**Hand-over after the visit to the survey operator**

The customer flies mapping sensors and small freight from its own strips. It wants a tandem-wing uncrewed aircraft with fixed wheels and one electric pusher propeller, flown by autopilot. We would build 30 a year.

What they need:

- Span 4 m.
- Payload up to 15 kg, in a box up to 250 × 130 × 250 mm, loaded from above and fed with 12 V at 4 A.
- Ready to fly with batteries but no payload: 27.7 kg.
- Six hours in the air with a light sensor.
- Take-off and landing on a 200 m strip, mown or paved. Touchdown at up to 2 m/s sink with full payload, and 4 g in gusts and pull-ups.
- Taken apart for the road, it rolls on its own wheels into a box trailer 3.2 m long, 1.4 m wide and 2.3 m high inside. The loose wing pieces go in racks 1.75 m long.
- Two people with hand tools have it ready within 15 minutes.
- Ground crew can cut the motor's supply from outside while the controls stay alive.
- Air from −10 to 40 °C. Parked in the sun, its surfaces reach 60 °C. Dew and dust are normal; they don't fly in rain.

The supply is 44.4 V nominal, to suit their chargers.

The maker is a light-aircraft workshop. It machines, welds, cuts, bends, casts small parts, moulds, forms and prints plastics, works wood, paints, and assembles electronics. Suppliers bring forgings, extrusions, springs, foam, composite stock and standard parts. It has no room for laying up large composite shells.

The designer's answer:

## What 15 kg does to the aircraft

My parts tally comes to about 31.8 kg with batteries, before wiring, so full payload means 46.8 kg at take-off before wiring and brakes. I size the floor for 15 kg, and wings and gear for 47 kg; once wiring and brakes are weighed, the loads must be worked out again.

- **4 g:** 47 × 9.81 × 4 = 1,844 N of lift. The balance below puts about three quarters on the front wing: 1,383 N.
- **Touchdown:** ½ × 47 × 2² = 94 J, or 47 J a wheel.
- **Six hours:** at an assumed lift-to-drag ratio of 12, 21 m/s and 60% drive efficiency, cruise takes about 900 W. That is 5.4 kWh, or 24 kg of cells. The mass target cannot hold it. I take two 26 Ah packs, 2.3 kWh and 10.2 kg, and report the shortfall.

## Choices that set the layout

| Question | Chosen | Alternative, and why it loses |
|---|---|---|
| Where the wing parts | 615 mm from the middle; a panel with its joiner is 1,555 mm long | At the fuselage side, 150 mm out: 1,850 mm before any joiner, too long for the racks |
| Where the packs lie | In the nose, centred near x = 2,057 | Amidships, near x = 1,200: the balance moves aft by 10.2 × 857 / 31.8 = 275 mm, behind the estimated neutral point |
| How landing is absorbed | A springing bow, 110 mm of travel, 870 N a wheel | Stiff legs with 10 mm of tyre squash: 47 J / 10 mm = 4.7 kN on average |
| Propeller | 46 inch, direct drive | 700 mm: about 30% less static thrust for the same power |

Payload lies near the balance point, between two frames 293 mm apart. The balance is then about x = 1,312 empty and 1,280 loaded (estimates), with the main axle at 1,013.

## Wings that telescope

Both wings share one outline: chord 356 mm at the middle, 184 at the tip, with a straight leading edge. Eight skin shapes therefore serve all 16 skins.

Ground carbon tubes slide into one another: spar 33/30, joiner 30/27, tip spar 27/25. The front spar has an inner doubler, 600 mm long. The hardest section is where that doubler stops, 300 mm out: 560 N × 769 mm = 431 N m. The tube alone would see about 400 MPa. The wing's own weight and the skins should bring that to about 340, half the tube's expected strength.

The joiner engages 160 mm. A dowel 100 mm behind it takes twist, and sits 4 mm off the spar line so a panel cannot go on upside down. One screw locks each panel, and its electrical plug mates as it slides home.

## Elevons that grow in the sun

Printed nylon grows more than the wing. Only the hinge beside the horn locates each elevon; the other three are eyes floating on steel pins. The farthest is 647 mm away: 647 × 0.0001 × 40 K = 2.6 mm, against 3.2 mm of room.

## Torque at each axis

| Axis | Needed | Available |
|---|---|---|
| Elevon, ±20° | 0.5 N m at 35 m/s (coefficient 0.25) | 1.1 rated, 3.2 stall |
| Rudder, ±25° | 0.5 N m at 35 m/s (coefficient 0.3) | 1.1 rated, 3.2 stall |
| Nose steering, ±30° | 78 N × 0.5 grip × 70 mm trail = 2.7 N m | 3.3 rated with the wheel straight; saver then yields at 6.7 |
| Propeller | At 47 kg: 38 N drag × 24 m/s / 0.66 / 262 rad/s = 5.3 N m | 9 rated, 12.5 peak |

Equal 30 mm arms and horns make the surface drives 1:1, with 107 N in the rod at stall. An 18 mm servo arm on a 30 mm tiller gears the steering down. The motor's own ball bearings take the thrust.

## Gear that bends, bolts that must not crush

The bow has a 13 mm ash core between 1 mm glass faces. At the clamp, 870 N × 442 mm = 385 N m gives about 60 MPa in the ash and 240 in the glass. Bars clamp it, so its only holes are for the axles. Four M6 bolts pull on cross dowels in 15 mm plywood plates. They get 3 N m, about 2.5 kN, and conical washers follow the wood as it dries.

The nose leg turns in two 6805 bearings and holds a coil-sprung slider with 25 mm of travel.

## Materials and processes at 30 a year

| Pieces | Material | Process, and what it asks |
|---|---|---|
| Fuselage, nose, hatch, wing and fin skins | ASA, 0.5–1.3 mm | Vacuum-formed and trimmed; open halves |
| Most frames, ribs, seats, trays | Birch plywood, 3–9 mm | Laser-cut; flat, with tenons that locate |
| Gear plates | Birch plywood, 15 mm | Routed, edge-drilled in a jig |
| Upper longerons, rear spars | Spruce | Laser-cut along the grain |
| Saddles, elevons, covers, hinge blocks, lugs | PA12 | Powder-printed; closed spaces need powder outlets |
| Rudder | Cedar | Routed on both sides |
| Main bow | Ash, bought glass faces | Veneers laminated over a form |
| Nose leg, slider, fin post | Aluminium 7075-T6 | Sawn tube |
| Dowels; main axles | 7075-T6; 42CrMo4 | Turned |
| Bearing blocks, fork crown | Aluminium 6061-T6 | Milled; sawn and drilled |
| Collars, spacers | 6061-T6 | Turned |
| Fork and motor plates, bow clamps | 6061-T6 | Laser-cut |
| Horns, tiller, steering plate, propeller washer | 5052-H32 | Laser-cut |
| Strut guide, spring seats | Acetal | Turned |
| Strut spring | Stainless 304 | Coiled |
| Servo board | FR4 | Etched, placed, coated |

Laminated shells would be lighter, but the shop cannot lay them up. Carbon tubes, foam cores, glass tapes, wheels, servos, motor, packs and avionics are bought.

## Supply, leads and hoses

Current runs from the packs through a 125 A fuse, an external arming plug, a current sensor and capacitors to a 150 A controller set to 95 A. Pulling the plug cuts motor and regulator; a backup pack keeps the controls alive. Six stalled servos draw 5 × 3.2 + 3.7 = 19.7 A, and the 5 V units about 1.4 A more, within the regulator's 25 A peak.

Live and return leads run together on the right, most signal leads on the left, through lined slots in the frames. The pitot hose needs a slack loop, not drawn in the model yet, so the nose can draw forward.

## Building and servicing

Tail, gear and front boxes are built first, then glued to the longerons. Harness and fuselage halves follow, then fin, wing centres and landing gear. Panels slide on, packs are strapped in, and the propeller goes on last. Each wing centre unbolts with four M6 bolts.

Without packs and nose the aircraft tips onto its tail. A stowed stand goes into the rear saddle first.

## Verdicts

| Target | Result |
|---|---|
| Span 4 m | Met: 4,000 mm |
| 15 kg payload | Sized for it; to be tested. A narrow load along the middle of the floor, between bearers 112 mm apart, bends it at 4 g with 589 N × 112 mm / 4 = 16.5 N m. So the floor is 4 mm plywood without lightening holes, its face grain across the aircraft: about 22 MPa over its whole length. At 3 mm, with three 60 mm holes, it would see about 107 |
| Payload box | Met for 250 × 130 × 250 mm: the floor is 283 mm long, with 271 mm free between payload socket and hatch lug, 144 mm between the strap slots, and about 390 mm up to the hatch |
| 12 V, 4 A | Met: 5 A regulator output |
| 27.7 kg ready to fly | **Missed:** about 31.8 kg before wiring. One pack instead of two would make it 26.7 kg, leaving 1.0 kg for wiring and brakes, with about 1.5 h to an empty pack and the balance to be worked out again; whether one pack can give all 95 A must be checked first. Does the customer want that, or the heavier aircraft? |
| Six hours | **Missed:** 2.3 kWh / 900 W = 2.6 h to empty packs. Can the customer split its surveys into flights of about two hours, or one hour with a single pack, with charged packs waiting? Cruise power with sensor, wiring and brakes aboard is to be measured before these times are promised. |
| 200 m strip | **Missed** for landing at 47 kg: slowing at about 1 m/s² without brakes takes 23² / 2 = 265 m. The main wheels need brakes that raise this to at least 23² / 400 = 1.32 m/s², and more for a late touchdown, to be tested on dewy grass. They add mass and need an outlet beyond the servo board's six, and their pull on the bow's feet and the nose leg has to be worked out. The model below has neither brakes nor any change of packs yet, and its release waits for the brakes and for the customer's answers on mass and endurance. Take-off to be tested: (170 − 25 N) / 47 kg gives about 85 m to 23 m/s |
| 2 m/s sink; 4 g | Sized as above; to be tested |
| Trailer | Met: 2.9 m long, 1.23 wide, 2.0 high, in 3.2 × 1.4 × 2.3 m |
| 1.75 m racks | Met: 1,555 mm |
| Ready in 15 minutes | To be tested |
| Motor cut, controls alive | Met: the plug is outside, on the right. The backup pack's 2.1 Ah then feed the 5 V units, about 1.6 A at 6.6 V, for over an hour with the servos at rest |
| −10 to 40 °C, 60 °C surfaces; dew and dust | Elevons have room. The wing skins are not yet proven: held by the spar, ASA warmed by 40 K is squeezed by about 0.4%, and 4 g adds 0.5%, against buckling at 0.8%. Their temperature in flight must be worked out, and the cores' upper walls thickened if the sum stays too high; then the whole to be tested |
| 44.4 V | Met: 12 cells × 3.7 V |

The main weak spot in flight is the forward balance. It makes the aircraft very stable in pitch and loads the front wing, which stalls near 21 m/s at 47 kg if its lift coefficient reaches 1.2. The elevon angles that trim and flare it at 23 m/s must be worked out before release; if 20° is too little, the packs must move aft. The wheels have no brakes.

design.py (build123d, millimetres) builds the pieces and their assembly, and ends with product, the parts list, where each made piece names the folder of its shop programs. Its other words: bodies: what moves as one, the first standing still; joins: how the copies of a body hold; joints: a tree, each at 0 in the pose drawn; stops: copies that meet at the end of a range; loops: pins that close a linkage; rolls: how it runs on the floor; springs: their two ends; cables: drawn only; order: each copy with the way it comes from, and how far; show: about six seconds of the product at work; along: threaded on before the wire is fixed; carries: the load of its use; yearly: how many are made in a year; spec: the ratings, loads, sizes and flows of such a product; drives: what moves each axis; tools: tool points with their payload; balances: it walks, flies, swims or balances. Part 1 of 5:

FILE: design.py
"""Tandem-wing UAV of 4 m span with one electric pusher.

The aircraft's own frame: x forward from the tail face, y to its left, z up from the fin's foot. STAND sets it on its wheels.
"""

import functools
import math

from build123d import *


HULL_WALL, HATCH_WALL, NOSE_WALL, WING_WALL, FIN_WALL = 1.3, 1, 0.7, 0.5, 0.6
TAPE_W, TAPE_T = 24, 0.4  # glass tape laps the seams from inside
SEAM = 0.09  # half of the bond line between two half skins
BOND = 0.1  # glue line between a frame and a skin
SLOT_PLAY = 0.15
THIN_PLY, PLY, STOUT_PLY, THICK_PLY, GEAR_PLY = 3, 4, 6, 9, 15
FRAME_T, TRAY_T, CHEEK_T, NOSE_FRAME_T, BULKHEAD_T = THIN_PLY, THIN_PLY, STOUT_PLY, PLY, STOUT_PLY
SEAT_TS = (THICK_PLY, STOUT_PLY)  # front and rear wing seat

# Fuselage: x, top, chine, belly, half widths at chine, top and belly, radii of shoulder and belly
HULL = [
    (0, 2, -224, -330, 105, 95, 92, 45, 16),
    (300, 27, -209, -337, 120, 106, 98, 50, 18),
    (600, 51, -191, -347, 132, 115, 93, 55, 20),
    (1100, 92, -164, -369, 145, 124, 97, 62, 24),
    (1400, 117, -158, -375, 149, 127, 98, 66, 24),
    (1640, 134, -158, -377, 150, 128, 98, 70, 24),
    (1800, 132, -158, -377, 150, 128, 98, 72, 24),
    (2090, 102, -160, -371, 145, 121, 93, 72, 24),
    (2320, 61, -166, -361, 130, 102, 80, 66, 22),
    (2400, 32, -169, -351, 120, 92, 73, 62, 21),
    (2490, -12, -176, -325, 100, 75, 59, 52, 18),
    (2590, -64, -186, -292, 72, 53, 42, 38, 14),
    (2690, -126, -198, -254, 40, 29, 24, 22, 10),
    (2728, -158, -201, -237, 24, 17, 14, 13, 7),
    (2743, -186, -202, -218, 10, 7, 6, 5, 4),
]
CROWN, CHINE_R = 3, 8  # top and belly fall away from the seam by CROWN degrees
NOSE_SEAM, NOSE_GAP, NOSE_TIP, TIP_DRAFT = 1800, 0.6, HULL[-1][0], 2
HULL_STATIONS = list(range(-30, 1831, 62))
NOSE_STATIONS = [1795, 1820, 1860, 1920, 1990, 2060, 2130, 2200, 2260, 2310, 2355, 2400, 2445, 2490, 2540, 2590, 2630, 2665, 2690, 2708, 2720, 2728, 2734, 2738]
DECK_SLOPE = 4.7
HATCH_X, HATCH_DROP, HATCH_L, HATCH_GAP, PANEL_GAP = 645, 30, 720, 1, 0.6
RAIL_W, GASKET_W, GASKET_T, ARCH_T = 10, 5, 1.5, STOUT_PLY  # the hatch squeezes its gaskets to HATCH_GAP
RAIL_LUG_XS, RAIL_SCREW_Z, RAIL_SCREW_LEAN, RAIL_LUG_L, RAIL_PEG_D = (315, 520), 11, 41, 14, 4  # the hatch's side screws, from its aft lower edge
KEEL_TAPE_END, NOSE_TAPE_END = 1730, 2620
ROUTER_R = 3  # inside corners of routed openings
ARMING_X, ARMING_Z, ARMING_W, ARMING_H, ARMING_RIM, ARMING_DEPTH = 1170, -112, 100, 54, 8, 8
PLUG_GRIP = 20  # the arming plug stands proud of its panel, for finger and thumb
STATIC_X, STATIC_Z, PORT_D = 1335, 62, 6
VENT_D, VENT_Y, VENT_XS = 20, 35, (470, 510, 550)  # cooling air comes in through the belly
LUG_L, LUG_W, LUG_H, LUG_SCREW, PEG_W, PEG_H = 24, 18, 16, 13, 10, 8
NOSE_LUG_ZS = (55, -275)
HATCH_LUG_L, HATCH_LUG_W = 20, 12

# Frames: x of the aft face
REAR_WING_FRAME, HATCH_FRAME, REAR_GEAR_FRAME, FRONT_GEAR_FRAME, FRONT_WING_FRAME, LEG_FRAME = 381, 640, 919, 1056, 1352, 1609
NOSE_FRAME, NOSE_RING, NOSE_FORMER = NOSE_SEAM - NOSE_FRAME_T, 1840, 2210
FRAME_WEB, SILL_Z, SILL_Y, WINDOW_R = 26, -322, 68, 14
DUCT_Z, DUCT_W, DUCT_H, DUCT_IN = -130, 18, 52, 25  # the cables' slots, lined with grommets
LONGERON_ZS, LONGERON_W = (-63, -173), 12
TENON_W, TENON_Y = 30, 40
REAR_SEAT_Z, FRONT_SEAT_Z = -222, 50  # the faces that the wing saddles bear on
GEAR_SILL_Z, GEAR_KNEE_Z, GEAR_LINTEL_Z, BRACE_W, DOUBLER_T = -272, -215, 43, 12, STOUT_PLY  # the gear frames
HOOK_Y, HOOK_NECK, HOOK_LAP, HOOK_H = 72, 24, 16, 20  # the leg frame hooks over the front wing seat
FLOOR_W, FLOOR_T, FLOOR_GAP, FLOOR_LAP, BEARER_Y, BEARER_END, BEARER_H = 190, PLY, 10, 6, 56, 16, 36
SHELF_L, GPS_Y, GPS_Z = 64, TENON_Y, 50  # the compass lies high on the left, away from the motor's supply
# The tail stand goes into its socket before the packs come out; it is stowed along the left wall, behind the nose
TAIL_STAND_D, TAIL_STAND_WALL, TAIL_STAND_L, STOW_Y, STOW_Z, STOW_GRIP_D = 12, 1, 872, 120, -200, 16
STAND_SOCKET_X, STAND_SOCKET_L, STAND_FOOT_D, STAND_FOOT_L, STAND_SOLE = 200, 24, 20, 22, 6

# Wings: both are alike. Section in per cent of the chord: from the nose, height above, depth below
SPAN, CENTRE_CHORD, TIP_CHORD, EDGE = 4000, 356, 184, WING_WALL  # EDGE: half of the trailing edge
FOIL = [(0, 0, 0), (0.5, 1.5, 1.15), (2, 3.1, 2.2), (5, 5.2, 3.2), (10, 7.5, 4), (20, 10.2, 4.5), (32, 11.4, 4.2), (40, 11.4, 3.7),
        (50, 10.4, 3.1), (60, 8.7, 2.5), (70, 6.6, 1.85), (80, 4.4, 1.25), (90, 2.2, 0.6), (100, 0, 0)]
WINGS = [Location((1720, 0, 108), (0, -4, 0)), Location((368, 0, -290), (0, -2, 0))]  # leading edge and incidence: front, rear
ROOT_Y, JOINT_Y, JOINT_GAP, TIP_Y = 150, 615, 0.3, SPAN / 2
SPAR_X, DOWEL_X, LEAD_X, SPAR_Z, LEAD_HOLE, TUNNEL_D = -80, -180, -132, 8, 14, 24
# Telescopic carbon tubes, outside and bore. At 4 g and 47 kg, with three quarters on the front wing, which has the doubler, each stays under 340 MPa: about half its strength
SPAR, DOUBLER, JOINER, TIP_SPAR, TUBE_PLAY = (33, 30), (30, 28), (30, 27), (27, 25), 0.1
DOUBLER_L, JOINER_FROM, JOINER_L, TIP_SPAR_LAP, TIP_SPAR_L = 600, 455, 480, 80, 920
PLUG_L, PLUG_LEAD, PLUG_WALL = 10, 3, 1.2  # the joiner's tapered nose
DOWEL_Z = SPAR_Z + 4  # off the spars' line, so that no panel goes on upside down
DOWEL_D, DOWEL_L, DOWEL_HEAD, DOWEL_GROOVE, DOWEL_TUBE_D, DOWEL_FLANGE_D = 10, 32, (16, 2), (6, 5.5), 14, 18  # head and groove: diameter, length
LOCK_IN, LOCK_L, LOCK_FREE, LOCK_BOSS_D, LOCK_ACCESS = 20, 12, 1, 11, 10  # the lock screw's tip bears on the floor of the dowel's groove, with LOCK_FREE left under its head
LOCK_Y = JOINT_Y - LOCK_IN
OUTER_RIB_Y, TIP_INSET, CORE_BACK, SERVO_WELL = 1668, 2, 0.95, 23  # CORE_BACK: a share of the chord
# The cores are hollow. Between their webs the upper skin and its foam buckle at 0.8 % of strain; 4 g brings 0.5 %
CORE_WALLS, CORE_WEB, CORE_WEB_XS, CORE_SLEEVE = {1: 5, -1: 3}, 4, (-150, -210), 2.5  # upper and lower wall
CELLS_FROM, STUB_CELLS_TO, PANEL_CELLS_TO = 0.025, 0.84, 0.7  # shares of the chord
CONNECTOR_W, CONNECTOR_H = 20, 10
SADDLE_WALL, SADDLE_WEB, PILLAR_D, WING_GRIP = 0.9, 1.5, 16, 34  # WING_GRIP: pillar and seat together
WEB_HOLES = ((40, 34, (1400, 1485, 1538)), (44, 36, (38, 122, 178)))  # diameter, height off the seat, places; the powder leaves by them
FRONT_SADDLE_END, REAR_SADDLE_END = 1738, 380
FRONT_FLARE = [(0, 5), (100, 5), (125, 3), (140, 0.5), (ROOT_Y, 0)]  # y, and how far the fillet stands off the wing
REAR_FLARE = [(0, 10), (90, 10), (110, 6), (130, 1.5), (ROOT_Y, 0)]
WING_BOLTS = [((1440, 1672), 92), ((80, 330), 66)]  # x and y: front, rear

# Elevons
HINGE_LINE, ELEVON_FROM, ELEVON_L, ELEVON_GAP, SHROUD, REAR_SPAR_X = 0.8, 626, 1039, 2, 6, 13
ELEVON_NOSE, ELEVON_EDGE = 0.152, 0.021  # half thicknesses, as shares of the elevon's chord
ELEVON_HINGES, ELEVON_HORN, ELEVON_LINK, ELEVON_THROW = (40, 352, 660, 999), 375, 90, 20
ELEVON_WALL, ELEVON_SLIT, ELEVON_SEAMS, ELEVON_SPIGOT = 0.8, 0.7, (330, 690), 8  # hollow, in three lengths that the printer takes
ELEVON_VENTS, ELEVON_VENT_D = (18, 450, 580, 1021), 4  # the powder leaves by them
HINGE_D, HINGE_L, HINGE_NOTCH = 4, 24, 8
HINGE_BLOCK, HINGE_BLOCK_FROM, HINGE_FLANGE = 6.6, 4.5, (2.5, 22, 10)  # a block holds the fork's shank from the knuckle to its end
# Warm nylon grows more than the wing: the hinge beside the horn locates the elevon, the others are eyes that float on pins, and the tip has room to grow
FIXED_HINGES, FLOATING_HINGES, ELEVON_END = ELEVON_HINGES[1:2], ELEVON_HINGES[:1] + ELEVON_HINGES[2:], ELEVON_L - ELEVON_GAP
EYE_D, EYE_W, EYE_SHANK_D, EYE_PLAY, EYE_NOTCH, PIN_D, PIN_L, PIN_SLEEVE_D = 6, 5, 4.5, 0.2, 13, 2, 50, 4.4
HINGE_PINS = (0, ELEVON_SEAMS[1] - PIN_L, ELEVON_END - PIN_L)  # each goes in from an end of its length, and is glued flush
HORN_T, HORN_FROM, HORN_TO, ARM = 3, 8, 32, 30

# Fin: z and x of the leading edge
FIN = [(-10, 628), (46, 581), (121, 515), (205, 459), (331, 410), (487, 360), (628, 313), (715, 274), (771, 224), (800, 180)]
FIN_H, FIN_EDGE, FIN_WEDGE, FIN_FLAT = FIN[-1][0], 1.8, 0.085, 0.6  # its sides are plane over FIN_FLAT of the chord
FIN_STATIONS = [44, 46, 48, 51, 55, 61, 70, 82, 97, 116, 140, 190, 240, 300, 360, 420, 480, 540, 595, 645, 685, 718, 745, 768, 786, 803]
FIN_FLARE, FIN_FLARE_H, FIN_LEVEL = 5, 7, (140, 300)  # the root fillet and the height over which it fades; sections lie along the deck below FIN_LEVEL, and level above
RUDDER_CHORD, RUDDER_FROM, RUDDER_HORN_Z, RUDDER_LINK, RUDDER_THROW = 53, 9, 500, 122, 25
RUDDER_HINGES = (45, 280, 520, 745)
FIN_SKIN_X, RUDDER_POST_X, FIN_BOND = 59, RUDDER_CHORD + REAR_SPAR_X, 0.15
FIN_POST_X, FIN_POST_D, FIN_POST_WALL, FIN_RIB_ZS, FIN_LEAD_X = 255, 20, 0.8, (300, 545), 205
FIN_TAPE_ZS, FIN_TAPE_FROM, FIN_PLUG_X, FIN_PLUG_HOLE = (60, 790), 0.88, 233, 24  # FIN_TAPE_FROM: a share of the nose's curve

# Standard servo, 40 x 20, 25-tooth spline; its bay is laid out round the output's axis, in the arm's plane
SERVO_L, SERVO_W, SERVO_UP, SERVO_DOWN, SERVO_AXIS = 40.4, 20, 10, 26.7, 10.1
SERVO_EARS, SERVO_EAR_T, SERVO_PITCH, SERVO_ARM_Z, SPLINE_D = 54.5, 2.5, (49.5, 10), 15, 5.9
SERVO_VOLTS, SERVO_AMPS, STEERING_AMPS = 7.4, 3.2, 3.7  # at stall; the steering servo where its saver gives way
SERVO_MID = SERVO_AXIS - SERVO_L / 2
SERVO_HOLES = [(SERVO_MID + i * SERVO_PITCH[0] / 2, j * SERVO_PITCH[1] / 2) for i in (-1, 1) for j in (-1, 1)]
BAY_SEAT, BAY_R, COVER_T, COVER_RIM, COVER_R, PILOT_D = -11, 6, 1, 9, 4, 2.3
POST_W, COVER_RIB, FRAME_RIM = 8, (1.8, 12), 6
WING_BAY, FIN_BAY = (-50, 30, -17, 55), (-60, 32, -26, 138)  # the covers' edges
BALL_D, BALL_W, LINK_SHANK, LINK_THREAD = 7, 7, 21, 12
ROD_SLEEVE_D, ROD_SLEEVE_L = 5, 76

# At 47 kg and 2 m/s a wheel takes 870 N and rises 110: about 60 MPa in the ash and 240 in the glass. It is clamped, with no holes but the axles'
GEAR_X, AXLE_Z, TRACK, MAIN_WHEEL_D, MAIN_TYRE_W, MAIN_RIM_D = 1013, -1165, 1000, 260, 56, 146
BOW_W, BOW_CORE_T, BOW_FACE_T, BOW_SLEEVE_T, BOW_R, BOW_TOP, BOW_KNEE, BOW_SPLAY, BOW_TOE = 84, 13, 1, 0.5, 110, -375, 140, 25, 25
BOW_T = BOW_CORE_T + 2 * BOW_FACE_T
BOW_TOE_W, BOW_TAPER_Z = 36, -470  # its front edge is straight; below BOW_TAPER_Z the aft edge runs in
GEAR_PLATE_Z, GEAR_TENON_ZS, GEAR_BOLTS, GEAR_SPACER_D = -353, (-332, -300), (46, 58), 22
CLAMP_W, CLAMP_T, CROSS_DOWEL_Z = 20, 6, -320
CROSS_DOWEL_M, CROSS_DOWEL_D, CROSS_DOWEL_L, CROSS_DOWEL_E, CROSS_DOWEL_SLOT = 6, 12, 16, 8, 1.5  # E: the thread's axis below the slotted end
BEARING_BORE, BEARING_D, BEARING_W, HUB_W = 8, 22, 7, 32  # 608
AXLE_FLANGE_D, AXLE_FLANGE_T, AXLE_SHOULDER, AXLE_SPIGOT_D, AXLE_SPIGOT_L, AXLE_THREAD, SPACER_D = 30, 4, 16, 14, BOW_T - 0.5, 13, 11

# Nose gear, along the leg from a point 24 below the belly
LEG_X, LEG_Z, RAKE, STEER = 1765, -400, 19.5, 30
LEG_D, LEG_BORE, LEG_BOTTOM, LEG_HOLE = 25, 21.4, -640, 29  # its cross holes run sideways, where it bends least
NOSE_WHEEL_D, NOSE_TYRE_W, NOSE_RIM_D, NOSE_AXLE, TRAIL = 180, 34, 122, -944, 32
BLOCK_ZS, BLOCK_T, BLOCK_W, BLOCK_AFT, BLOCK_FORE, BLOCK_SCREW_X = (85, 229), 12, 54, 31, 34, 21
LEG_BEARING_D, LEG_BEARING_W, LEG_RACE_D, BLOCK_BORE, END_FLOAT = 37, 7, 28.8, 34, 0.3  # 6805
COLLAR_D, COLLAR_H, COLLAR_STEP, TILLER_SCREW_R, STEERING_SCREWS, STEERING_LINK = 38, 15, 1.5, 15.8, (28, 15), 80
STEERING_ARM, STEER_STOP, STOP_R, STOP_D, STOP_L, STOP_IN = 18, 31, 24.5, 6, 30, 10  # a pin in the tiller's slot stops the leg
SLIDER_D, SLIDER_WALL, SLIDER_TOP, STROKE, STRUT_BOLT = 16, 2, -390, 25, -590  # the lower spring seat guides its top
GUIDE_L, GUIDE_LIP, SEAT_H, SEAT_SPIGOT, SEAT_SPIGOT_D, SEAT_PEG = 60, 4, 14, 8, 13.4, 12
SPRING_D, SPRING_WIRE, SPRING_FITTED, SPRING_FREE, SPRING_COILS = 19, 2.5, 95, 110, 16
FORK_T, FORK_INSIDE, FORK_W, FORK_DROP, FORK_EYE, CROWN_H, FORK_BOLT_ZS = 4, 40, 25, 96, 11, 30, (8, 22)

# Motor and propeller
THRUST_Z, MOTOR_STANDOFF, MOTOR_PLATE_T, MOUNT_BOLTS, MOTOR_SPACER_D = -170, 36, 4, (70, 28), 12
MOTOR_D, MOTOR_L, MOTOR_PCD, PHASE_R = 118, 76, 50, 42
PROP_HUB_D, PROP_HUB_T, PROP_PCD, PROP_PILOT, PROP_WASHER_T, PROP_ANGLE = 58, 28, 30, 10, 4, 26
BLADE = [(20, 40, 26, 0), (60, 44, 24, 22), (120, 58, 19, 31), (200, 74, 14, 24), (290, 78, 11, 18), (380, 72, 9, 14), (470, 56, 7, 12), (540, 36, 5, 10), (580, 14, 3, 9)]  # radius, chord, thickness, pitch angle

# Packs and avionics
PACK_X, PACK_L, PACK_W, PACK_H, PACK_GAP, PACK_TRAY_Z, PACK_TRAY_W = 1940, 235, 82, 140, 12, -230, 204
CHEEK_LOW, BEAM_LOW, STRAP_W, STRAP_T, STRAP_XS = -345, -315, 25, 1.5, (50, 185)
JUNCTION_Z, JUNCTION, JUNCTION_SCREW_Y, JUNCTION_OUT_Y = -40, (100, 44, 26), 42, 14
TRAY_X, TRAY_L, TRAY_W, TRAY_SCREWS = 786, 254, 192, (112, 84)
BOARD_AT, BOARD, BOARD_HOLES, STANDOFF_H = (788, 50), (104, 66, 1.6), (47, 28), 12
BOARD_SOCKETS = {"J1": (34, -22), "J2": (14, -22), "J3": (3.5, -22), "J4": (-31, -24), "J11": (-5.5, -24), "J12": (-14.5, -24),
                 **{f"J{5 + k}": (32.5 - 13 * k, 25) for k in range(6)}}
PAD_T = 3
# x, y, length, width, height, pitch of the two screws
UNITS = {"Current sensor": (786, -72, 50, 28, 18, 36), "Regulator": (884, -36, 36, 58, 20, 24), "Data radio": (688, -36, 46, 57, 16, 34),
         "Receiver": (690, 24, 28, 44, 14, 16), "Airspeed sensor": (712, 66, 28, 20, 12, 18)}
AUTOPILOT, BACKUP = (786, -22, 82, 46, 24), (884, 36, 36, 68, 20)
ESC_X, ESC, ESC_SCREWS, ESC_FINS = 135, (112, 58, 28), (44, 20), (-12, 76, 8)  # fins: middle, length, depth
FAN_W, FAN_T, FAN_PITCH, FAN_BORE, FAN_HUB = 50, 15, 40, 47.2, 25
BANK_AT, BANK, BANK_PITCH, SUPPLY_YS = (243, -27), (56, 28, 28), 40, (-17.5, -24.5)  # the capacitors at the end of the long supply leads
GPS_D, GPS_H, GPS_SCREWS = 56, 17, 36
PAYLOAD_SOCKET_Y, PAYLOAD_SOCKET_Z = -40, 58

CLEAR = {3: 3.4, 4: 4.5, 5: 5.5, 6: 6.6, 8: 8.4}
PITCH = {3: 0.5, 4: 0.7, 5: 0.8, 6: 1, 8: 1.25}
TEE = {4: (6, 15, 1.1, 5.3, 5.5), 5: (7, 17, 1.2, 6.4, 6.6), 6: (7, 19, 1.3, 7.8, 8)}  # bonded tee nuts: height, flange, sheet, barrel, hole
UP = (Align.CENTER, Align.CENTER, Align.MIN)
DOWN = (Align.CENTER, Align.CENTER, Align.MAX)
SIDES = (1, -1)  # left, right


def sin(degrees):
    return math.sin(math.radians(degrees))


def cos(degrees):
    return math.cos(math.radians(degrees))


def tan(degrees):
    return math.tan(math.radians(degrees))


def between(rows, x):
    """The row at x, on curves that pass through the given rows and never overshoot them."""
    rates = [[(v - u) / (b[0] - a[0]) for u, v in zip(a, b)] for a, b in zip(rows, rows[1:])]
    slopes = [rates[0], *([2 * p * q / (p + q) if p * q > 0 else 0 for p, q in zip(a, b)] for a, b in zip(rates, rates[1:])), rates[-1]]
    k = max([0] + [i for i, row in enumerate(rows[:-1]) if row[0] <= x])
    h = rows[k + 1][0] - rows[k][0]
    t = (x - rows[k][0]) / h
    return [(1 + 2 * t) * (1 - t) ** 2 * a + t * (1 - t) ** 2 * h * p + t * t * (3 - 2 * t) * b + t * t * (t - 1) * h * q
            for a, b, p, q in zip(rows[k], rows[k + 1], slopes[k], slopes[k + 1])]


def facing(origin, z_dir, x_dir=None):
    return Plane(origin=origin, z_dir=z_dir, x_dir=x_dir).location


def point(frame, x=0, y=0, z=0):
    return (frame * Pos(x, y, z)).position


def four(dx, dy, x=0, y=0):
    return [(x + i * dx, y + j * dy) for i in SIDES for j in SIDES]


def window(x0, x1, y0, y1, r=0):
    with BuildSketch() as sketch:
        with Locations(((x0 + x1) / 2, (y0 + y1) / 2)):
            RectangleRounded(abs(x1 - x0), abs(y1 - y0), r) if r else Rectangle(abs(x1 - x0), abs(y1 - y0))
    return sketch.sketch


def figure(points, r=0):
    with BuildSketch() as sketch:
        with BuildLine():
            FilletPolyline(*points, radius=r, close=True) if r else Polyline(*points, close=True)
        make_face()
    face = sketch.sketch.face()
    return face if face.normal_at().Z > 0 else -face


def slab(x0, x1, y0, y1, z0, z1):
    return Solid.make_box(x1 - x0, y1 - y0, z1 - z0, Plane((x0, y0, z0)))


def mirrored(part):
    with BuildPart() as other:
        add(part.mirror(Plane.XZ))
    return other.part


def turned(profile):
    with BuildPart() as part:
        with BuildSketch(Plane.XZ):
            add(figure(profile))
        revolve(axis=Axis.Z)
    return part.part


def tube(d, wall, length, cross_holes=()):
    """Along z from 0; cross_holes (z, d) run along x."""
    with BuildPart() as part:
        with BuildSketch():
            Circle(d / 2)
            Circle(d / 2 - wall, mode=Mode.SUBTRACT)
        extrude(amount=length)
        for z, hole in cross_holes:
            with Locations(Plane.YZ.shift_origin((0, 0, z))):
                Cylinder(hole / 2, 2 * d, mode=Mode.SUBTRACT)
    return part.part


# ---------------------------------------------------------------- fuselage lines


def hull_corners(x):
    _, top, chine, belly, wide, top_w, belly_w, shoulder_r, belly_r = between(HULL, x)
    corners = [(0, top), (top_w, top - tan(CROWN) * top_w), (wide, chine), (belly_w, belly + tan(CROWN) * belly_w), (0, belly)]
    return [Vector(c) for c in corners], (shoulder_r, CHINE_R, belly_r)


def hull_sides(x, inset=0):
    """Top, side, chamfer and belly at x, each as the line a y + b z = c."""
    here, ahead, lines = hull_corners(x)[0], hull_corners(x + 1)[0], []
    for a, b, c, d in zip(here, here[1:], ahead, ahead[1:]):
        out = Vector(a.Y - b.Y, b.X - a.X).normalized()
        lines.append((out.X, out.Y, out.dot(a) - inset * math.hypot(1, out.dot(c + d - a - b) / 2)))
    return lines


def crossing(first, second):
    (a, b, c), (d, e, f) = first, second
    return (c * e - b * f) / (a * e - b * d), (a * f - c * d) / (a * e - b * d)


def hull_y(x, z, inset=HULL_WALL + BOND):
    """On the shoulder, the side or the chamfer."""
    lines, r = hull_sides(x, inset), hull_corners(x)[1][0] - inset
    centre_y, centre_z = crossing(*((a, b, c - r) for a, b, c in lines[:2]))
    if z - centre_z > r * lines[1][1]:
        return centre_y + math.sqrt(r * r - (z - centre_z) ** 2)
    return min((c - b * z) / a for a, b, c in lines[1:3])


def seam_z(x, y, face, inset):
    """Under the top (1) or over the belly (-1)."""
    a, b, c = hull_sides(x, inset)[0 if face > 0 else 3]
    return (c - a * abs(y)) / b


def deck_z(x):
    return between(HULL, x)[1]


def hull_wire(x, inset=0, start=None):
    """The section at x, in y and z: all of it, or its left half from y = start."""
    lines = [(1, 0, start or 0), *hull_sides(x, inset), (1, 0, start or 0)]
    corners = [crossing(*pair) for pair in zip(lines, lines[1:])]
    with BuildLine() as outline:
        FilletPolyline(*corners, radius=[r - inset for r in hull_corners(x)[1]])
        if start is None:
            mirror(about=Plane.YZ)
        else:
            Line(corners[-1], corners[0])
    return outline.wire()


def hull(stations, inset=0, start=None):
    return Solid.make_loft([hull_wire(x, inset, start).moved(Plane.YZ.offset(x).location) for x in stations])


def stations(x0, x1):
    return [x for x in HULL_STATIONS if x0 - 70 < x < x1 + 70]


def on_hull(x, z, side, inset=0):
    """A frame on the skin: x forward, z outward."""
    at, ahead, above = (Vector(u, side * hull_y(u, w, inset), w) for u, w in ((x, z), (x + 5, z), (x, z + 0.1)))
    return facing(at, (above - at).cross(ahead - at) * side, ahead - at)


HATCH_AT = Location((HATCH_X, 0, deck_z(HATCH_X) - HATCH_DROP), (0, -DECK_SLOPE, 0))
ARMING_AT, STATIC_AT = on_hull(ARMING_X, ARMING_Z, -1), on_hull(STATIC_X, STATIC_Z, -1)
LEG_AT = Location((LEG_X, 0, LEG_Z), (0, -RAKE, 0))
BOW_X = GEAR_X - (BOW_W - BOW_TOE_W) / 2
GEAR_BOLT_XY = four(*GEAR_BOLTS, BOW_X)
NOSE_SCREW_AT = [on_hull(NOSE_SEAM + LUG_SCREW, z, side) for side in SIDES for z in NOSE_LUG_ZS]
HATCH_LUG_XS = (HATCH_FRAME + FRAME_T + ARCH_T + HATCH_LUG_L / 2, FRONT_WING_FRAME - HATCH_LUG_L / 2)
LUG_DROP, NOSE_LUG_DROP = HATCH_WALL + 0.35, NOSE_WALL + 0.2
HATCH_LUG_AT = [Pos(x, 0, deck_z(x) - LUG_DROP) for x in HATCH_LUG_XS]


def hatch_side(x, z):
    at = point(HATCH_AT, x, 0, z)
    return at.X, at.Z


def hatch_x(x, z):
    """Along the hatch, where its level z meets the aircraft's x."""
    return (x - HATCH_X + z * sin(DECK_SLOPE)) / cos(DECK_SLOPE)


def hatch_y(x, z, inset=0):
    return hull_y(*hatch_side(x, z), inset)


RAIL_AT = HATCH_AT * Pos(0, 0, -HATCH_GAP)  # on the rails' top
RAIL_LUG_AT = [RAIL_AT * Pos(x, side * hatch_y(x, RAIL_SCREW_Z)) * Rot(0, 0, 90 - 90 * side) for side in SIDES for x in RAIL_LUG_XS]
RAIL_SCREW = Location((0, 0, HATCH_GAP + RAIL_SCREW_Z), (-RAIL_SCREW_LEAN, 0, 0))
HATCH_SCREW_AT = [*(at * Rot(0, -DECK_SLOPE, 0) * Pos(0, 0, LUG_DROP) for at in HATCH_LUG_AT), *(at * RAIL_SCREW for at in RAIL_LUG_AT)]


def front_saddle_outline(gap=0):
    """Seen from the side; its aft face is square to the deck."""
    x, z = hatch_side(HATCH_L + PANEL_GAP - gap, 0)
    low, high = FRONT_SEAT_Z - gap, 200
    return [(x - (high - z) * tan(DECK_SLOPE), high), (x + (z - low) * tan(DECK_SLOPE), low), (FRONT_SADDLE_END + gap, low), (FRONT_SADDLE_END + gap, high)]


def rear_saddle_outline(gap=0):
    return [(-40 * bool(gap), -400), (REAR_SADDLE_END + gap, -400), (REAR_SADDLE_END + gap, REAR_SEAT_Z + gap), (-40 * bool(gap), REAR_SEAT_Z + gap)]


def hatch_opening():
    return [hatch_side(x, z) for x, z in ((-HATCH_GAP, 100), (-HATCH_GAP, -HATCH_GAP), (HATCH_L + 20, -HATCH_GAP), (HATCH_L + 20, 100))]


def fuselage_openings():
    return [hatch_opening(), front_saddle_outline(PANEL_GAP), rear_saddle_outline(PANEL_GAP)]


def arming_opening():
    w, h = ARMING_W / 2 - ARMING_RIM + 0.5, ARMING_H / 2 - ARMING_RIM + 0.5
    return [(at.X, at.Z) for at in (point(ARMING_AT, x, y) for x, y in ((-w, -h), (w, -h), (w, h), (-w, h)))]


def fuselage_holes(side):
    """The holes that are drilled in a half: a frame with z outward, and the diameter."""
    holes = [(LEG_AT * Pos(0, 0, 24) * Rot(180, 0, 0), LEG_HOLE), (Pos(FIN_POST_X, 0, deck_z(FIN_POST_X)), FIN_POST_D + 1), (Pos(FIN_LEAD_X, 0, deck_z(FIN_LEAD_X)), FIN_PLUG_HOLE)]
    under = [(x, y, GEAR_SPACER_D + 2) for x, y in GEAR_BOLT_XY if y * side > 0] + [(x, side * VENT_Y, VENT_D) for x in VENT_XS]
    holes += [(facing((x, y, between(HULL, x)[3]), (0, 0, -1)), d) for x, y, d in under]
    return holes + [(STATIC_AT, PORT_D + 0.1)] * (side < 0)


@functools.cache
def fuselage_blank():
    """The left half as it comes off the form."""
    with BuildPart() as shell:
        add(hull(HULL_STATIONS, 0, -2))
        add(hull(HULL_STATIONS, HULL_WALL, -4) & slab(-20, NOSE_SEAM + 20, -10, 200, -400, 200), mode=Mode.SUBTRACT)
        add(slab(0, NOSE_SEAM, SEAM, 200, -400, 200), mode=Mode.INTERSECT)
    return shell.part


def fuselage_half(side):
    with BuildPart() as half:
        add(fuselage_blank() if side > 0 else fuselage_blank().mirror(Plane.XZ))
        with BuildSketch(Plane.XZ):
            for opening in fuselage_openings():
                add(figure(opening, ROUTER_R))
        extrude(amount=200, both=True, mode=Mode.SUBTRACT)
        if side < 0:
            with BuildSketch(Plane.XZ):
                add(figure(arming_opening(), ROUTER_R))
            extrude(amount=200, mode=Mode.SUBTRACT)
        for at, d in fuselage_holes(side):
            with Locations(at):
                Cylinder(d / 2, 30, mode=Mode.SUBTRACT)
    return half.part


def make_left_fuselage_half():
    return fuselage_half(1)


def make_right_fuselage_half():
    return fuselage_half(-1)


PITOT_AT = facing((NOSE_TIP, 0, HULL[-1][2]), (1, 0, 0), (0, 0, 1))


def nose_room(start):
    drafted = slab(-1000, 0, -100, 200, -400, 200).moved(Location((NOSE_TIP - NOSE_WALL - 0.1, 0, 0), (0, 0, TIP_DRAFT)))
    return hull([*NOSE_STATIONS, NOSE_TIP - NOSE_WALL + 0.1], NOSE_WALL, start) & drafted


def nose_holes():
    return [(PITOT_AT, PORT_D + 0.1), *((at, CLEAR[4]) for at in NOSE_SCREW_AT[:2])]


@functools.cache
def make_left_nose_half():
    with BuildPart() as half:
        add(hull([*NOSE_STATIONS, NOSE_TIP], 0, -2) & slab(NOSE_SEAM + NOSE_GAP, NOSE_TIP + 10, SEAM, 200, -400, 200))
        add(nose_room(-4), mode=Mode.SUBTRACT)
        for at, d in nose_holes():
            with Locations(at):
                Cylinder(d / 2, 10, mode=Mode.SUBTRACT)
    return half.part


def make_right_nose_half():
    return mirrored(make_left_nose_half())


def hatch_body(inset):
    return hull(stations(HATCH_X, HATCH_X + HATCH_L), inset).moved(HATCH_AT.inverse())


def make_hatch():
    with BuildPart() as hatch:
        add(hatch_body(0) & slab(0, HATCH_L, -200, 200, 0, 100))
        add(hatch_body(HATCH_WALL), mode=Mode.SUBTRACT)
        with Locations(*[HATCH_AT.inverse() * at for at in HATCH_SCREW_AT]):
            Cylinder(CLEAR[4] / 2, 10, mode=Mode.SUBTRACT)
    return hatch.part


def make_nose_lug():
    with BuildPart() as lug:
        add(slab(0, LUG_L, -LUG_W / 2, LUG_W / 2, -LUG_H, 0))
        chamfer(lug.edges().group_by(Axis.X)[-1], 2)  # leads the nose on
        chamfer(lug.edges().group_by(Axis.X)[0].sort_by(Axis.Z)[-1], 1)  # clears the fuselage's thicker skin
        add(slab(-NOSE_FRAME_T, 0, -PEG_W / 2, PEG_W / 2, -LUG_H, PEG_H - LUG_H))
        with Locations((LUG_SCREW, 0, 0)):
            Hole(2.5, 12)  # M4 heat-set insert
    return lug.part


def make_hatch_lug():
    rise = HATCH_LUG_L / 2 * tan(DECK_SLOPE)
    with BuildPart() as lug:
        with BuildSketch(Plane.XZ):
            add(figure([(-HATCH_LUG_L / 2, -rise), (-HATCH_LUG_L / 2, -LUG_H - 4), (HATCH_LUG_L / 2, -LUG_H - 4), (HATCH_LUG_L / 2, rise)]))
        extrude(amount=HATCH_LUG_W / 2, both=True)
        add(slab(-HATCH_LUG_L / 2 - FRAME_T, HATCH_LUG_L / 2 + FRAME_T, -PEG_W / 2, PEG_W / 2, -LUG_H - 3, PEG_H - LUG_H - 3))
        with Locations(Rot(0, -DECK_SLOPE, 0)):
            Cylinder(2.5, 24, mode=Mode.SUBTRACT)  # M4 heat-set insert
    return lug.part


RAIL_LUG_IN, RAIL_LUG_FACE, RAIL_LUG_DEPTH = 13, 6, 10


def make_rail_lug():
    """It stands on an ear of the left rail, under the hatch's shoulder."""
    outer, inner, back = ((at.Y, at.Z) for at in (point(RAIL_SCREW, 0, y, -LUG_DROP - z) for y, z in ((RAIL_LUG_FACE, 0), (-RAIL_LUG_FACE, 0), (-RAIL_LUG_FACE, RAIL_LUG_DEPTH))))
    with BuildPart() as lug:
        with BuildSketch(Plane.YZ):
            add(figure([(outer[0], 0), outer, inner, back, (back[0], 0)]))
        extrude(amount=RAIL_LUG_L / 2, both=True)
        with Locations((0, -RAIL_LUG_IN / 2, 0)):
            Cylinder(RAIL_PEG_D / 2, PLY, align=DOWN)
        with Locations(RAIL_SCREW * Pos(0, 0, -LUG_DROP)):
            Hole(2.5, RAIL_LUG_DEPTH)  # M4 heat-set insert
    return lug.part


def seam_tape(xs, x0, x1, face, wall):
    across_tape = [(y, wall + BOND + t) for t, way in ((0, 1), (TAPE_T, -1)) for y in (-way * TAPE_W / 2, 0, way * TAPE_W / 2)]
    with BuildPart() as tape:
        for x in xs:
            with BuildSketch(Plane.YZ.offset(x)):
                add(figure([(y, seam_z(x, y, face, inset)) for y, inset in across_tape]))
        loft()
        add(slab(x0, x1, -TAPE_W, TAPE_W, -400, 200), mode=Mode.INTERSECT)
    return tape.part


def make_keel_tape():
    return seam_tape(HULL_STATIONS, REAR_WING_FRAME + FRAME_T + 1, KEEL_TAPE_END, -1, HULL_WALL)


def make_nose_tape(face):
    return seam_tape(NOSE_STATIONS[:-4], NOSE_SEAM + 2, NOSE_TAPE_END, face, NOSE_WALL)


NOSE_LUG_AT = [facing((NOSE_SEAM, at.Y, at.Z), (0, out.Y, out.Z), (1, 0, 0)) for at, out in ((point(f, z=-NOSE_LUG_DROP), Plane(f).z_dir) for f in NOSE_SCREW_AT)]
SOCKET_X, SWITCH_X, SOCKET = 15, -27, (26, 12, 26)  # in the arming panel


def make_arming_panel():
    w, h = ARMING_W - 2 * ARMING_RIM, ARMING_H - 2 * ARMING_RIM
    with BuildPart() as panel:
        with BuildSketch(Plane.XY.offset(BOND)):
            RectangleRounded(ARMING_W, ARMING_H, 4)
        extrude(amount=COVER_T)
        with BuildSketch(Plane.XY.offset(BOND)):
            RectangleRounded(w - 1, h - 1, 4)
        extrude(amount=-ARMING_DEPTH - BOND - 2)
        with BuildSketch(Plane.XY.offset(-ARMING_DEPTH)):
            RectangleRounded(w - 5, h - 5, 2)
        extrude(amount=2 * ARMING_DEPTH, mode=Mode.SUBTRACT)
        with BuildSketch(Plane.XY.offset(-ARMING_DEPTH)):
            with Locations((SOCKET_X, 0)):
                Rectangle(SOCKET[0] + 0.4, SOCKET[1] + 0.4)
            with Locations((SWITCH_X, 0)):
                Rectangle(13, 19.3)  # 21 x 15 rocker switch
        extrude(amount=-5, mode=Mode.SUBTRACT)
    return panel.part


# ---------------------------------------------------------------- frames, drawn in y and z


def duct_y(x):
    return hull_y(x, DUCT_Z) - DUCT_IN


def longeron_y(x, z):
    return min(hull_y(x, z), hull_y(x, z + STOUT_PLY))


def frame_face(x, t, fitted=True):
    """A frame's outline with the notches for tapes and longerons, and the cables' slots."""
    wall, taped = (HULL_WALL, [-1] * (REAR_WING_FRAME < x < KEEL_TAPE_END)) if x < NOSE_SEAM else (NOSE_WALL, SIDES)
    with BuildSketch() as sketch:
        add(Face(hull_wire(x if x < HULL[5][0] else x + t, wall + BOND)))
        for face in taped:
            z = min(face * seam_z(u, TAPE_W / 2, face, wall + 2 * BOND + TAPE_T) for u in (x, x + t))
            add(window(-TAPE_W / 2 - 0.5, TAPE_W / 2 + 0.5, face * z, face * 400), mode=Mode.SUBTRACT)
        for side in SIDES * fitted:
            for z in LONGERON_ZS:
                add(window(side * (longeron_y(x, z) - LONGERON_W - SLOT_PLAY), side * 200, z - SLOT_PLAY / 2, z + STOUT_PLY + SLOT_PLAY / 2), mode=Mode.SUBTRACT)
            with Locations((side * duct_y(x), DUCT_Z)):
                SlotOverall(DUCT_H, DUCT_W, rotation=90, mode=Mode.SUBTRACT)
    return sketch.sketch


def bay_window(x, top, sill=SILL_Z):
    wide = duct_y(x) - DUCT_W / 2 - 8
    return figure([(-wide, top), (-wide, sill + 100), (-SILL_Y, sill), (SILL_Y, sill), (wide, sill + 100), (wide, top)], WINDOW_R)


def mortises(z, t, ys=(-TENON_Y, TENON_Y)):
    return [window(y - (TENON_W + SLOT_PLAY) / 2, y + (TENON_W + SLOT_PLAY) / 2, z - SLOT_PLAY / 2, z + t + SLOT_PLAY / 2) for y in ys]


def hatch_peg_hole(k):
    z = HATCH_LUG_AT[k].position.Z - LUG_H - 3
    return window(-PEG_W / 2 - BOND, PEG_W / 2 + BOND, z - BOND, z + PEG_H + BOND)


def cut_plate(outline, t, windows=(), holes=()):
    """A flat piece; holes are (x, y, diameter)."""
    with BuildPart() as plate:
        with BuildSketch():
            add(outline)
            for opening in windows:
                add(opening, mode=Mode.SUBTRACT)
            for x, y, d in holes:
                with Locations((x, y)):
                    Circle(d / 2, mode=Mode.SUBTRACT)
        extrude(amount=t, dir=(0, 0, 1))
    return plate.part


def tee_holes(d, places):
    with BuildSketch() as sketch:
        with Locations(*places):
            Circle(TEE[d][-1] / 2)
    return [sketch.sketch]


def connector_window(x, y, turned_by=0):
    return window(-CONNECTOR_W / 2 - 0.1, CONNECTOR_W / 2 + 0.1, -CONNECTOR_H / 2 - 0.1, CONNECTOR_H / 2 + 0.1).moved(Location((x, y), turned_by))


MOUNT_YZ = four(*MOUNT_BOLTS, 0, THRUST_Z)
STOW_HOLE = (STOW_Y, STOW_Z, TAIL_STAND_D + 1)


def make_motor_bulkhead():
    outlets = [(y, -62, 42) for y in (-54, 0, 54)]  # cooling air leaves here
    leads = window(-22, 22, THRUST_Z + PHASE_R - 9, THRUST_Z + PHASE_R + 9, 8)
    return cut_plate(frame_face(0, BULKHEAD_T, False), BULKHEAD_T, [window(-200, 200, -400, REAR_SEAT_Z), leads, *tee_holes(5, MOUNT_YZ)], outlets)


def make_rear_wing_frame():
    x = REAR_WING_FRAME
    wide = duct_y(x) - DUCT_W / 2 - 8
    windows = [window(-wide, wide, REAR_SEAT_Z + FRAME_WEB, deck_z(x) - FRAME_WEB - 6, WINDOW_R), window(-SILL_Y, SILL_Y, SILL_Z + 8, REAR_SEAT_Z - 18, WINDOW_R)]
    return cut_plate(frame_face(x, FRAME_T), FRAME_T, [*windows, *mortises(REAR_SEAT_Z, SEAT_TS[1])])


def make_hatch_frame():
    return cut_plate(frame_face(HATCH_FRAME, FRAME_T), FRAME_T, [bay_window(HATCH_FRAME, deck_z(HATCH_FRAME) - FRAME_WEB - 6)])


ARCH_X = HATCH_FRAME + FRAME_T
ARCH_LOW = hatch_side(hatch_x(ARCH_X + ARCH_T, -HATCH_GAP), -HATCH_GAP)[1] + 0.05


def arch_face(inset):
    return Face(hull_wire(ARCH_X + ARCH_T / 2, HATCH_WALL + inset))


def make_hatch_arch():
    """The land under the hatch's aft edge."""
    windows = [window(-200, 200, -400, ARCH_LOW), hatch_peg_hole(0), *(window(side * 16, side * 76, ARCH_LOW - 5, ARCH_LOW + 14, 4) for side in SIDES)]
    return cut_plate(arch_face(HATCH_GAP), ARCH_T, windows)


def make_arch_gasket():
    return cut_plate(arch_face(HATCH_GAP - GASKET_T), GASKET_W, [arch_face(HATCH_GAP), window(-200, 200, -400, ARCH_LOW + ROUTER_R)])


def gear_mortises():
    low, high = GEAR_TENON_ZS
    return [window(y - (GEAR_PLY + SLOT_PLAY) / 2, y + (GEAR_PLY + SLOT_PLAY) / 2, low - SLOT_PLAY / 2, high + SLOT_PLAY / 2) for y in (-GEAR_BOLTS[1], GEAR_BOLTS[1])]


def gear_window(x, top):
    wide = duct_y(x) - DUCT_W / 2 - 8
    return [(-wide, top), (-wide, GEAR_KNEE_Z), (-SILL_Y, GEAR_SILL_Z), (SILL_Y, GEAR_SILL_Z), (wide, GEAR_KNEE_Z), (wide, top)]


GEAR_SILL_HOLE = (0, sum(GEAR_TENON_ZS) / 2, 36)


def gear_frame(x, windows=(), holes=()):
    """A closed ring with two diagonals, notched for the hatch's rails."""
    corners = gear_window(x, GEAR_LINTEL_Z)
    with BuildSketch() as bays:
        add(figure(corners))
        for a, b in ((corners[0], corners[4]), (corners[1], corners[5])):
            middle, diagonal = (Vector(a) + Vector(b)) / 2, Vector(b) - Vector(a)
            SlotCenterPoint(middle, middle + diagonal, BRACE_W, mode=Mode.SUBTRACT)
        fillet(bays.vertices(), 5)
    s = hatch_x(x, 0)
    low, high = hatch_side(s, -HATCH_GAP - PLY)[1] - SLOT_PLAY, hatch_side(s + FRAME_T, GASKET_T - HATCH_GAP)[1] + SLOT_PLAY
    rails = [window(side * (rail_y(s) - RAIL_W - SLOT_PLAY / 2), side * 200, low, high) for side in SIDES]
    return cut_plate(frame_face(x, FRAME_T), FRAME_T, [bays.sketch, *rails, *gear_mortises(), *mortises(GPS_Z, TRAY_T, [GPS_Y]), *windows], [GEAR_SILL_HOLE, *holes])


def make_rear_gear_frame():
    return gear_frame(REAR_GEAR_FRAME)


def make_front_gear_frame():
    socket = window(PAYLOAD_SOCKET_Y - 8.2, PAYLOAD_SOCKET_Y + 8.2, PAYLOAD_SOCKET_Z - 4.2, PAYLOAD_SOCKET_Z + 4.2)
    return gear_frame(FRONT_GEAR_FRAME, [socket], [STOW_HOLE])


def make_gear_doubler():
    x = REAR_GEAR_FRAME + FRAME_T
    windows = [figure(gear_window(x, 0)), window(-200, 200, GEAR_KNEE_Z, 200), *gear_mortises()]
    return cut_plate(frame_face(x, DOUBLER_T, False), DOUBLER_T, windows, [GEAR_SILL_HOLE])


def make_front_wing_frame():
    x = FRONT_WING_FRAME
    windows = [bay_window(x, FRONT_SEAT_Z - FRAME_WEB), hatch_peg_hole(1), *(window(side * 16, side * 86, FRONT_SEAT_Z + 12, deck_z(x) - 24, 8) for side in SIDES)]
    return cut_plate(frame_face(x, FRAME_T), FRAME_T, [*windows, *mortises(FRONT_SEAT_Z - SEAT_TS[0], SEAT_TS[0])], [STOW_HOLE])


CHEEK_TENON_ZS = (-325, -245)


def cheek_slots(z0, z1, play=0.26):
    return [window(side * (BLOCK_W - play) / 2, side * (BLOCK_W / 2 + CHEEK_T + play / 2), z0 - SLOT_PLAY / 2, z1 + SLOT_PLAY / 2) for side in SIDES]


def beside_cheeks(top):
    inner = BLOCK_W / 2 + CHEEK_T + 10
    wings = [figure([(side * inner, top), (side * inner, CHEEK_LOW), (side * 76, CHEEK_LOW), (side * 106, top)], 10) for side in SIDES]
    return [*wings, window(-17, 17, CHEEK_LOW, top, 10)]


FRONT_PLUG_Z = FRONT_SEAT_Z - SEAT_TS[0] - FRAME_WEB / 2


def make_leg_frame():
    x, top, over = LEG_FRAME, FRONT_SEAT_Z - SEAT_TS[0], FRONT_SEAT_Z + SLOT_PLAY / 2
    wide, neck = duct_y(x) - DUCT_W / 2 - 8, HOOK_Y - SLOT_PLAY
    hook = [(neck - HOOK_NECK, top), (neck, top), (neck, over), (neck + HOOK_LAP, over), (neck + HOOK_LAP, over + HOOK_H), (neck - HOOK_NECK, over + HOOK_H)]
    with BuildSketch() as outline:
        add(frame_face(x, FRAME_T))
        add(window(-200, 200, top, 200), mode=Mode.SUBTRACT)
        for side in SIDES:
            add(figure([(side * y, z) for y, z in hook]))
    windows = [window(-wide, wide, -185, top - FRAME_WEB, WINDOW_R), *beside_cheeks(-205), connector_window(0, FRONT_PLUG_Z)]
    return cut_plate(outline.sketch, FRAME_T, [*windows, *(slot for z in CHEEK_TENON_ZS for slot in cheek_slots(z, z + TENON_W))], [STOW_HOLE])


def make_nose_bulkhead():
    x = NOSE_FRAME
    wide = duct_y(x) - DUCT_W / 2 - 8
    windows = [window(-84, 84, FRONT_SEAT_Z + 14, deck_z(x) - 24, WINDOW_R), window(-wide, wide, JUNCTION_Z + 24, FRONT_SEAT_Z - 22, WINDOW_R),
               window(-wide, wide, -190, JUNCTION_Z - 24, WINDOW_R), *beside_cheeks(-210), *cheek_slots(BEAM_LOW, PACK_TRAY_Z), *mortises(FRONT_SEAT_Z - SEAT_TS[0], SEAT_TS[0])]
    for lug in NOSE_LUG_AT:
        corners = [point(lug, 0, u, w) for u, w in ((-PEG_W / 2 - BOND, -LUG_H - BOND), (PEG_W / 2 + BOND, -LUG_H - BOND), (PEG_W / 2 + BOND, PEG_H - LUG_H + BOND), (-PEG_W / 2 - BOND, PEG_H - LUG_H + BOND))]
        windows.append(figure([(c.Y, c.Z) for c in corners]))
    holes = [(side * y, JUNCTION_Z, d) for side in SIDES for y, d in ((JUNCTION_SCREW_Y, CLEAR[4]), (JUNCTION_OUT_Y, 20))]
    return cut_plate(frame_face(x, NOSE_FRAME_T), NOSE_FRAME_T, windows, [*holes, (STOW_Y, STOW_Z, STOW_GRIP_D)])


def make_nose_ring():
    return cut_plate(frame_face(NOSE_RING, FRAME_T, False), FRAME_T, [nose_window(NOSE_RING)])


def nose_window(x):
    _, top, chine, belly, wide, top_w, belly_w, *_ = between(HULL, x)
    half = [(top_w - 22, top - 24), (wide - 20, chine), (belly_w - 16, belly + 24)]
    return figure([*half, *((-y, z) for y, z in half[::-1])], 40)


def make_nose_former():
    return cut_plate(frame_face(NOSE_FORMER, FRAME_T, False), FRAME_T, [nose_window(NOSE_FORMER)])


# ---------------------------------------------------------------- level plates, drawn in x and y


def longeron(z):
    xs = [BULKHEAD_T + (NOSE_SEAM - BULKHEAD_T) * k / 36 for k in range(37)]
    with BuildSketch() as sketch:
        with BuildLine():
            outer = Spline(*[(x, longeron_y(x, z)) for x in xs])
            inner = Spline(*[(x, longeron_y(x, z) - LONGERON_W + 0.1) for x in xs])
            Line(outer @ 0, inner @ 0)
            Line(outer @ 1, inner @ 1)
        make_face()
    return sketch.sketch


def make_upper_longeron():
    return cut_plate(longeron(LONGERON_ZS[0]), STOUT_PLY)


TRAY_SCREW_XY = four(*TRAY_SCREWS, TRAY_X)

def make_lower_longeron():
    z, ears = LONGERON_ZS[1], [(x, y) for x, y in TRAY_SCREW_XY if y > 0]
    with BuildSketch() as sketch:
        add(longeron(z))
        for x, y in ears:  # the avionics tray lies on these
            add(window(x - 16, x + 16, y - 16, longeron_y(x, z) - 3, 8))
    return cut_plate(sketch.sketch, STOUT_PLY, tee_holes(4, ears))


def rail_y(s):
    return hatch_y(s, -HATCH_GAP, HULL_WALL + BOND)


def hatch_strip(s0, s1, edge, width):
    ss = [s0 + (s1 - s0) * k / 12 for k in range(13)]
    with BuildSketch() as sketch:
        with BuildLine():
            outer = Spline(*[(s, edge(s)) for s in ss])
            inner = Spline(*[(s, edge(s) - width) for s in ss])
            Line(outer @ 0, inner @ 0)
            Line(outer @ 1, inner @ 1)
        make_face()
    return sketch.sketch


RAIL_END = hatch_x(FRONT_WING_FRAME - 0.05, -HATCH_GAP - PLY)


def make_hatch_rail():
    """The ledge under the hatch's long edge, with an ear for each lug."""
    ears = [(s, hatch_y(s, RAIL_SCREW_Z)) for s in RAIL_LUG_XS]
    with BuildSketch() as sketch:
        add(hatch_strip(hatch_x(ARCH_X + 0.05, -HATCH_GAP), RAIL_END, rail_y, RAIL_W))
        for s, y in ears:
            add(window(s - RAIL_LUG_L, s + RAIL_LUG_L, y - RAIL_LUG_IN, rail_y(s) - 2, 4))
    return cut_plate(sketch.sketch, PLY, holes=[(s, y - RAIL_LUG_IN / 2, RAIL_PEG_D + 0.2) for s, y in ears])


def make_rail_gasket():
    return cut_plate(hatch_strip(hatch_x(ARCH_X + ARCH_T + 0.1, HATCH_GAP), RAIL_END, lambda s: hatch_y(s, 0), GASKET_W), GASKET_T)


def deck(x0, x1, z, t, tenons=(), play=0.1):
    """A plate from wall to wall; tenons are (from, to) along x."""
    edge = [(x, min(hull_y(x, z), hull_y(x, z + t)) - play) for x in (x0 + (x1 - x0) * k / 6 for k in range(7))]
    with BuildSketch() as sketch:
        with BuildLine():
            Spline(*edge)
            Spline(*[(x, -y) for x, y in edge])
            for x, y in (edge[0], edge[-1]):
                Line((x, y), (x, -y))
        make_face()
        for a, b in tenons:
            for side in SIDES:
                add(window(a, b, side * TENON_Y - TENON_W / 2, side * TENON_Y + TENON_W / 2))
    return sketch.sketch


WING_BOLT_XY = [[(x, side * y) for x in xs for side in SIDES] for xs, y in WING_BOLTS]
SEAT_LEAD_X = [point(wing, LEAD_X, 0, SPAR_Z).X for wing in WINGS]
SEAT_LEAD_Y = 38
ESC_SCREW_XY = four(*ESC_SCREWS, ESC_X) + [(BANK_AT[0] + side * BANK_PITCH / 2, BANK_AT[1]) for side in SIDES]  # with the capacitor bank's


def make_rear_wing_seat():
    outline = deck(BULKHEAD_T, REAR_WING_FRAME, REAR_SEAT_Z, SEAT_TS[1], [(REAR_WING_FRAME - 1, REAR_WING_FRAME + FRAME_T)])
    windows = [window(280, 362, -44, 44, WINDOW_R), window(24, 74, -44, 44, WINDOW_R), connector_window(SEAT_LEAD_X[1], SEAT_LEAD_Y, 90),
               *(window(x0, x1, side * y, side * 92, WINDOW_R) for x0, x1, y in ((104, 208, 34), (222, 300, 58)) for side in SIDES)]
    holes = [*((x, y, CLEAR[3]) for x, y in ESC_SCREW_XY), (FIN_POST_X, 0, FIN_POST_D + 0.1)]
    return cut_plate(outline, SEAT_TS[1], windows + tee_holes(6, WING_BOLT_XY[1]), holes)


def make_front_wing_seat():
    x0, (aft, fore) = FRONT_WING_FRAME + FRAME_T, WING_BOLTS[0][0]
    spans = [(x0 + 16, aft - 24), (aft + 24, LEG_FRAME - 12), (fore + 24, NOSE_FRAME - 18)]
    outline = deck(x0, NOSE_FRAME, FRONT_SEAT_Z - SEAT_TS[0], SEAT_TS[0], [(FRONT_WING_FRAME, x0 + 1), (NOSE_FRAME - 1, NOSE_SEAM)], play=0)
    windows = [window(x0 + 20, NOSE_FRAME - 22, -HOOK_Y, HOOK_Y, WINDOW_R), *(window(a, b, -102, 102, WINDOW_R) for a, b in spans)]
    return cut_plate(outline, SEAT_TS[0], windows + tee_holes(6, WING_BOLT_XY[0]))


def make_fin_shelf():
    x = FIN_POST_X
    windows = [*(window(x - 20, x + 20, side * 26, side * 96, 10) for side in SIDES), connector_window(FIN_PLUG_X, 0, 90)]
    return cut_plate(deck(x - SHELF_L / 2, x + SHELF_L / 2, LONGERON_ZS[0] + STOUT_PLY, TRAY_T), TRAY_T, windows, [(x, 0, FIN_POST_D + 0.1)])


GPS_SCREW_XY = [(BOW_X + side * GPS_SCREWS / 2, GPS_Y) for side in SIDES]


def make_gps_shelf():
    with BuildSketch() as sketch:
        add(window(REAR_GEAR_FRAME + FRAME_T, FRONT_GEAR_FRAME, GPS_Y - 20, GPS_Y + 20))
        add(window(REAR_GEAR_FRAME, FRONT_GEAR_FRAME + FRAME_T, GPS_Y - TENON_W / 2, GPS_Y + TENON_W / 2))
    return cut_plate(sketch.sketch, TRAY_T, holes=[(x, y, CLEAR[3]) for x, y in GPS_SCREW_XY])


FLOOR_X, FLOOR_Z = FRONT_GEAR_FRAME + FRAME_T + FLOOR_GAP, SILL_Z + BEARER_END
FLOOR_L = FRONT_WING_FRAME - BOND - FLOOR_X
GEAR_BOLT_XS = [BOW_X + side * GEAR_BOLTS[0] for side in SIDES]
GEAR_BOLT_HOLE, GEAR_BOLT_DEPTH = 7, CROSS_DOWEL_Z + CROSS_DOWEL_D + 1 - GEAR_PLATE_Z
GEAR_KEEL_XS = [BOW_X + side * (GEAR_BOLTS[0] - GEAR_SPACER_D / 2 - 4) for side in SIDES]
GEAR_SHOULDER_XS, GEAR_PLATE_HOLE = (REAR_GEAR_FRAME + FRAME_T + DOUBLER_T, FRONT_GEAR_FRAME - DOUBLER_T), (BOW_X, GEAR_TENON_ZS[0] + 4, 30)
GEAR_RELIEFS = [*((x, GEAR_TENON_ZS[0]) for x in GEAR_SHOULDER_XS), *((x, GEAR_PLATE_Z) for x in GEAR_KEEL_XS), (FRONT_GEAR_FRAME + FRAME_T, SILL_Z)]  # drilled in the inside corners


def gear_plate_outline():
    """Drawn in x and z. Its keel lies on the belly, and its nose carries the payload floor."""
    low, high = GEAR_TENON_ZS
    belly = [(x, seam_z(x, GEAR_BOLTS[1] + GEAR_PLY / 2, -1, HULL_WALL + BOND)) for x in GEAR_KEEL_XS]
    with BuildSketch() as sketch:
        add(window(*GEAR_SHOULDER_XS, GEAR_PLATE_Z, high))
        add(window(REAR_GEAR_FRAME, FRONT_GEAR_FRAME + FRAME_T, low, high))
        add(window(FRONT_GEAR_FRAME, FLOOR_X + 2 * FLOOR_LAP, low, SILL_Z))
        add(figure([*belly, *((x, low) for x, _ in belly[::-1])]))
    return sketch.sketch


def make_gear_plate():
    holes = [GEAR_PLATE_HOLE, *((x, z, GEAR_BOLT_HOLE) for x, z in GEAR_RELIEFS), *((x, CROSS_DOWEL_Z, CROSS_DOWEL_D + 0.2) for x in GEAR_BOLT_XS)]
    bore = [(0, 0), (GEAR_BOLT_HOLE / 2, 0), (GEAR_BOLT_HOLE / 2, GEAR_BOLT_DEPTH), (0, GEAR_BOLT_DEPTH + 0.3 * GEAR_BOLT_HOLE)]
    with BuildPart() as plate:
        add(cut_plate(gear_plate_outline(), GEAR_PLY, holes=holes))
        with Locations(*[facing((x, GEAR_PLATE_Z, GEAR_PLY / 2), (0, 1, 0)) for x in GEAR_BOLT_XS]):
            add(turned(bore), mode=Mode.SUBTRACT)
    return plate.part


BEARER_TENON_XS = (FLOOR_L / 4, 3 * FLOOR_L / 4)
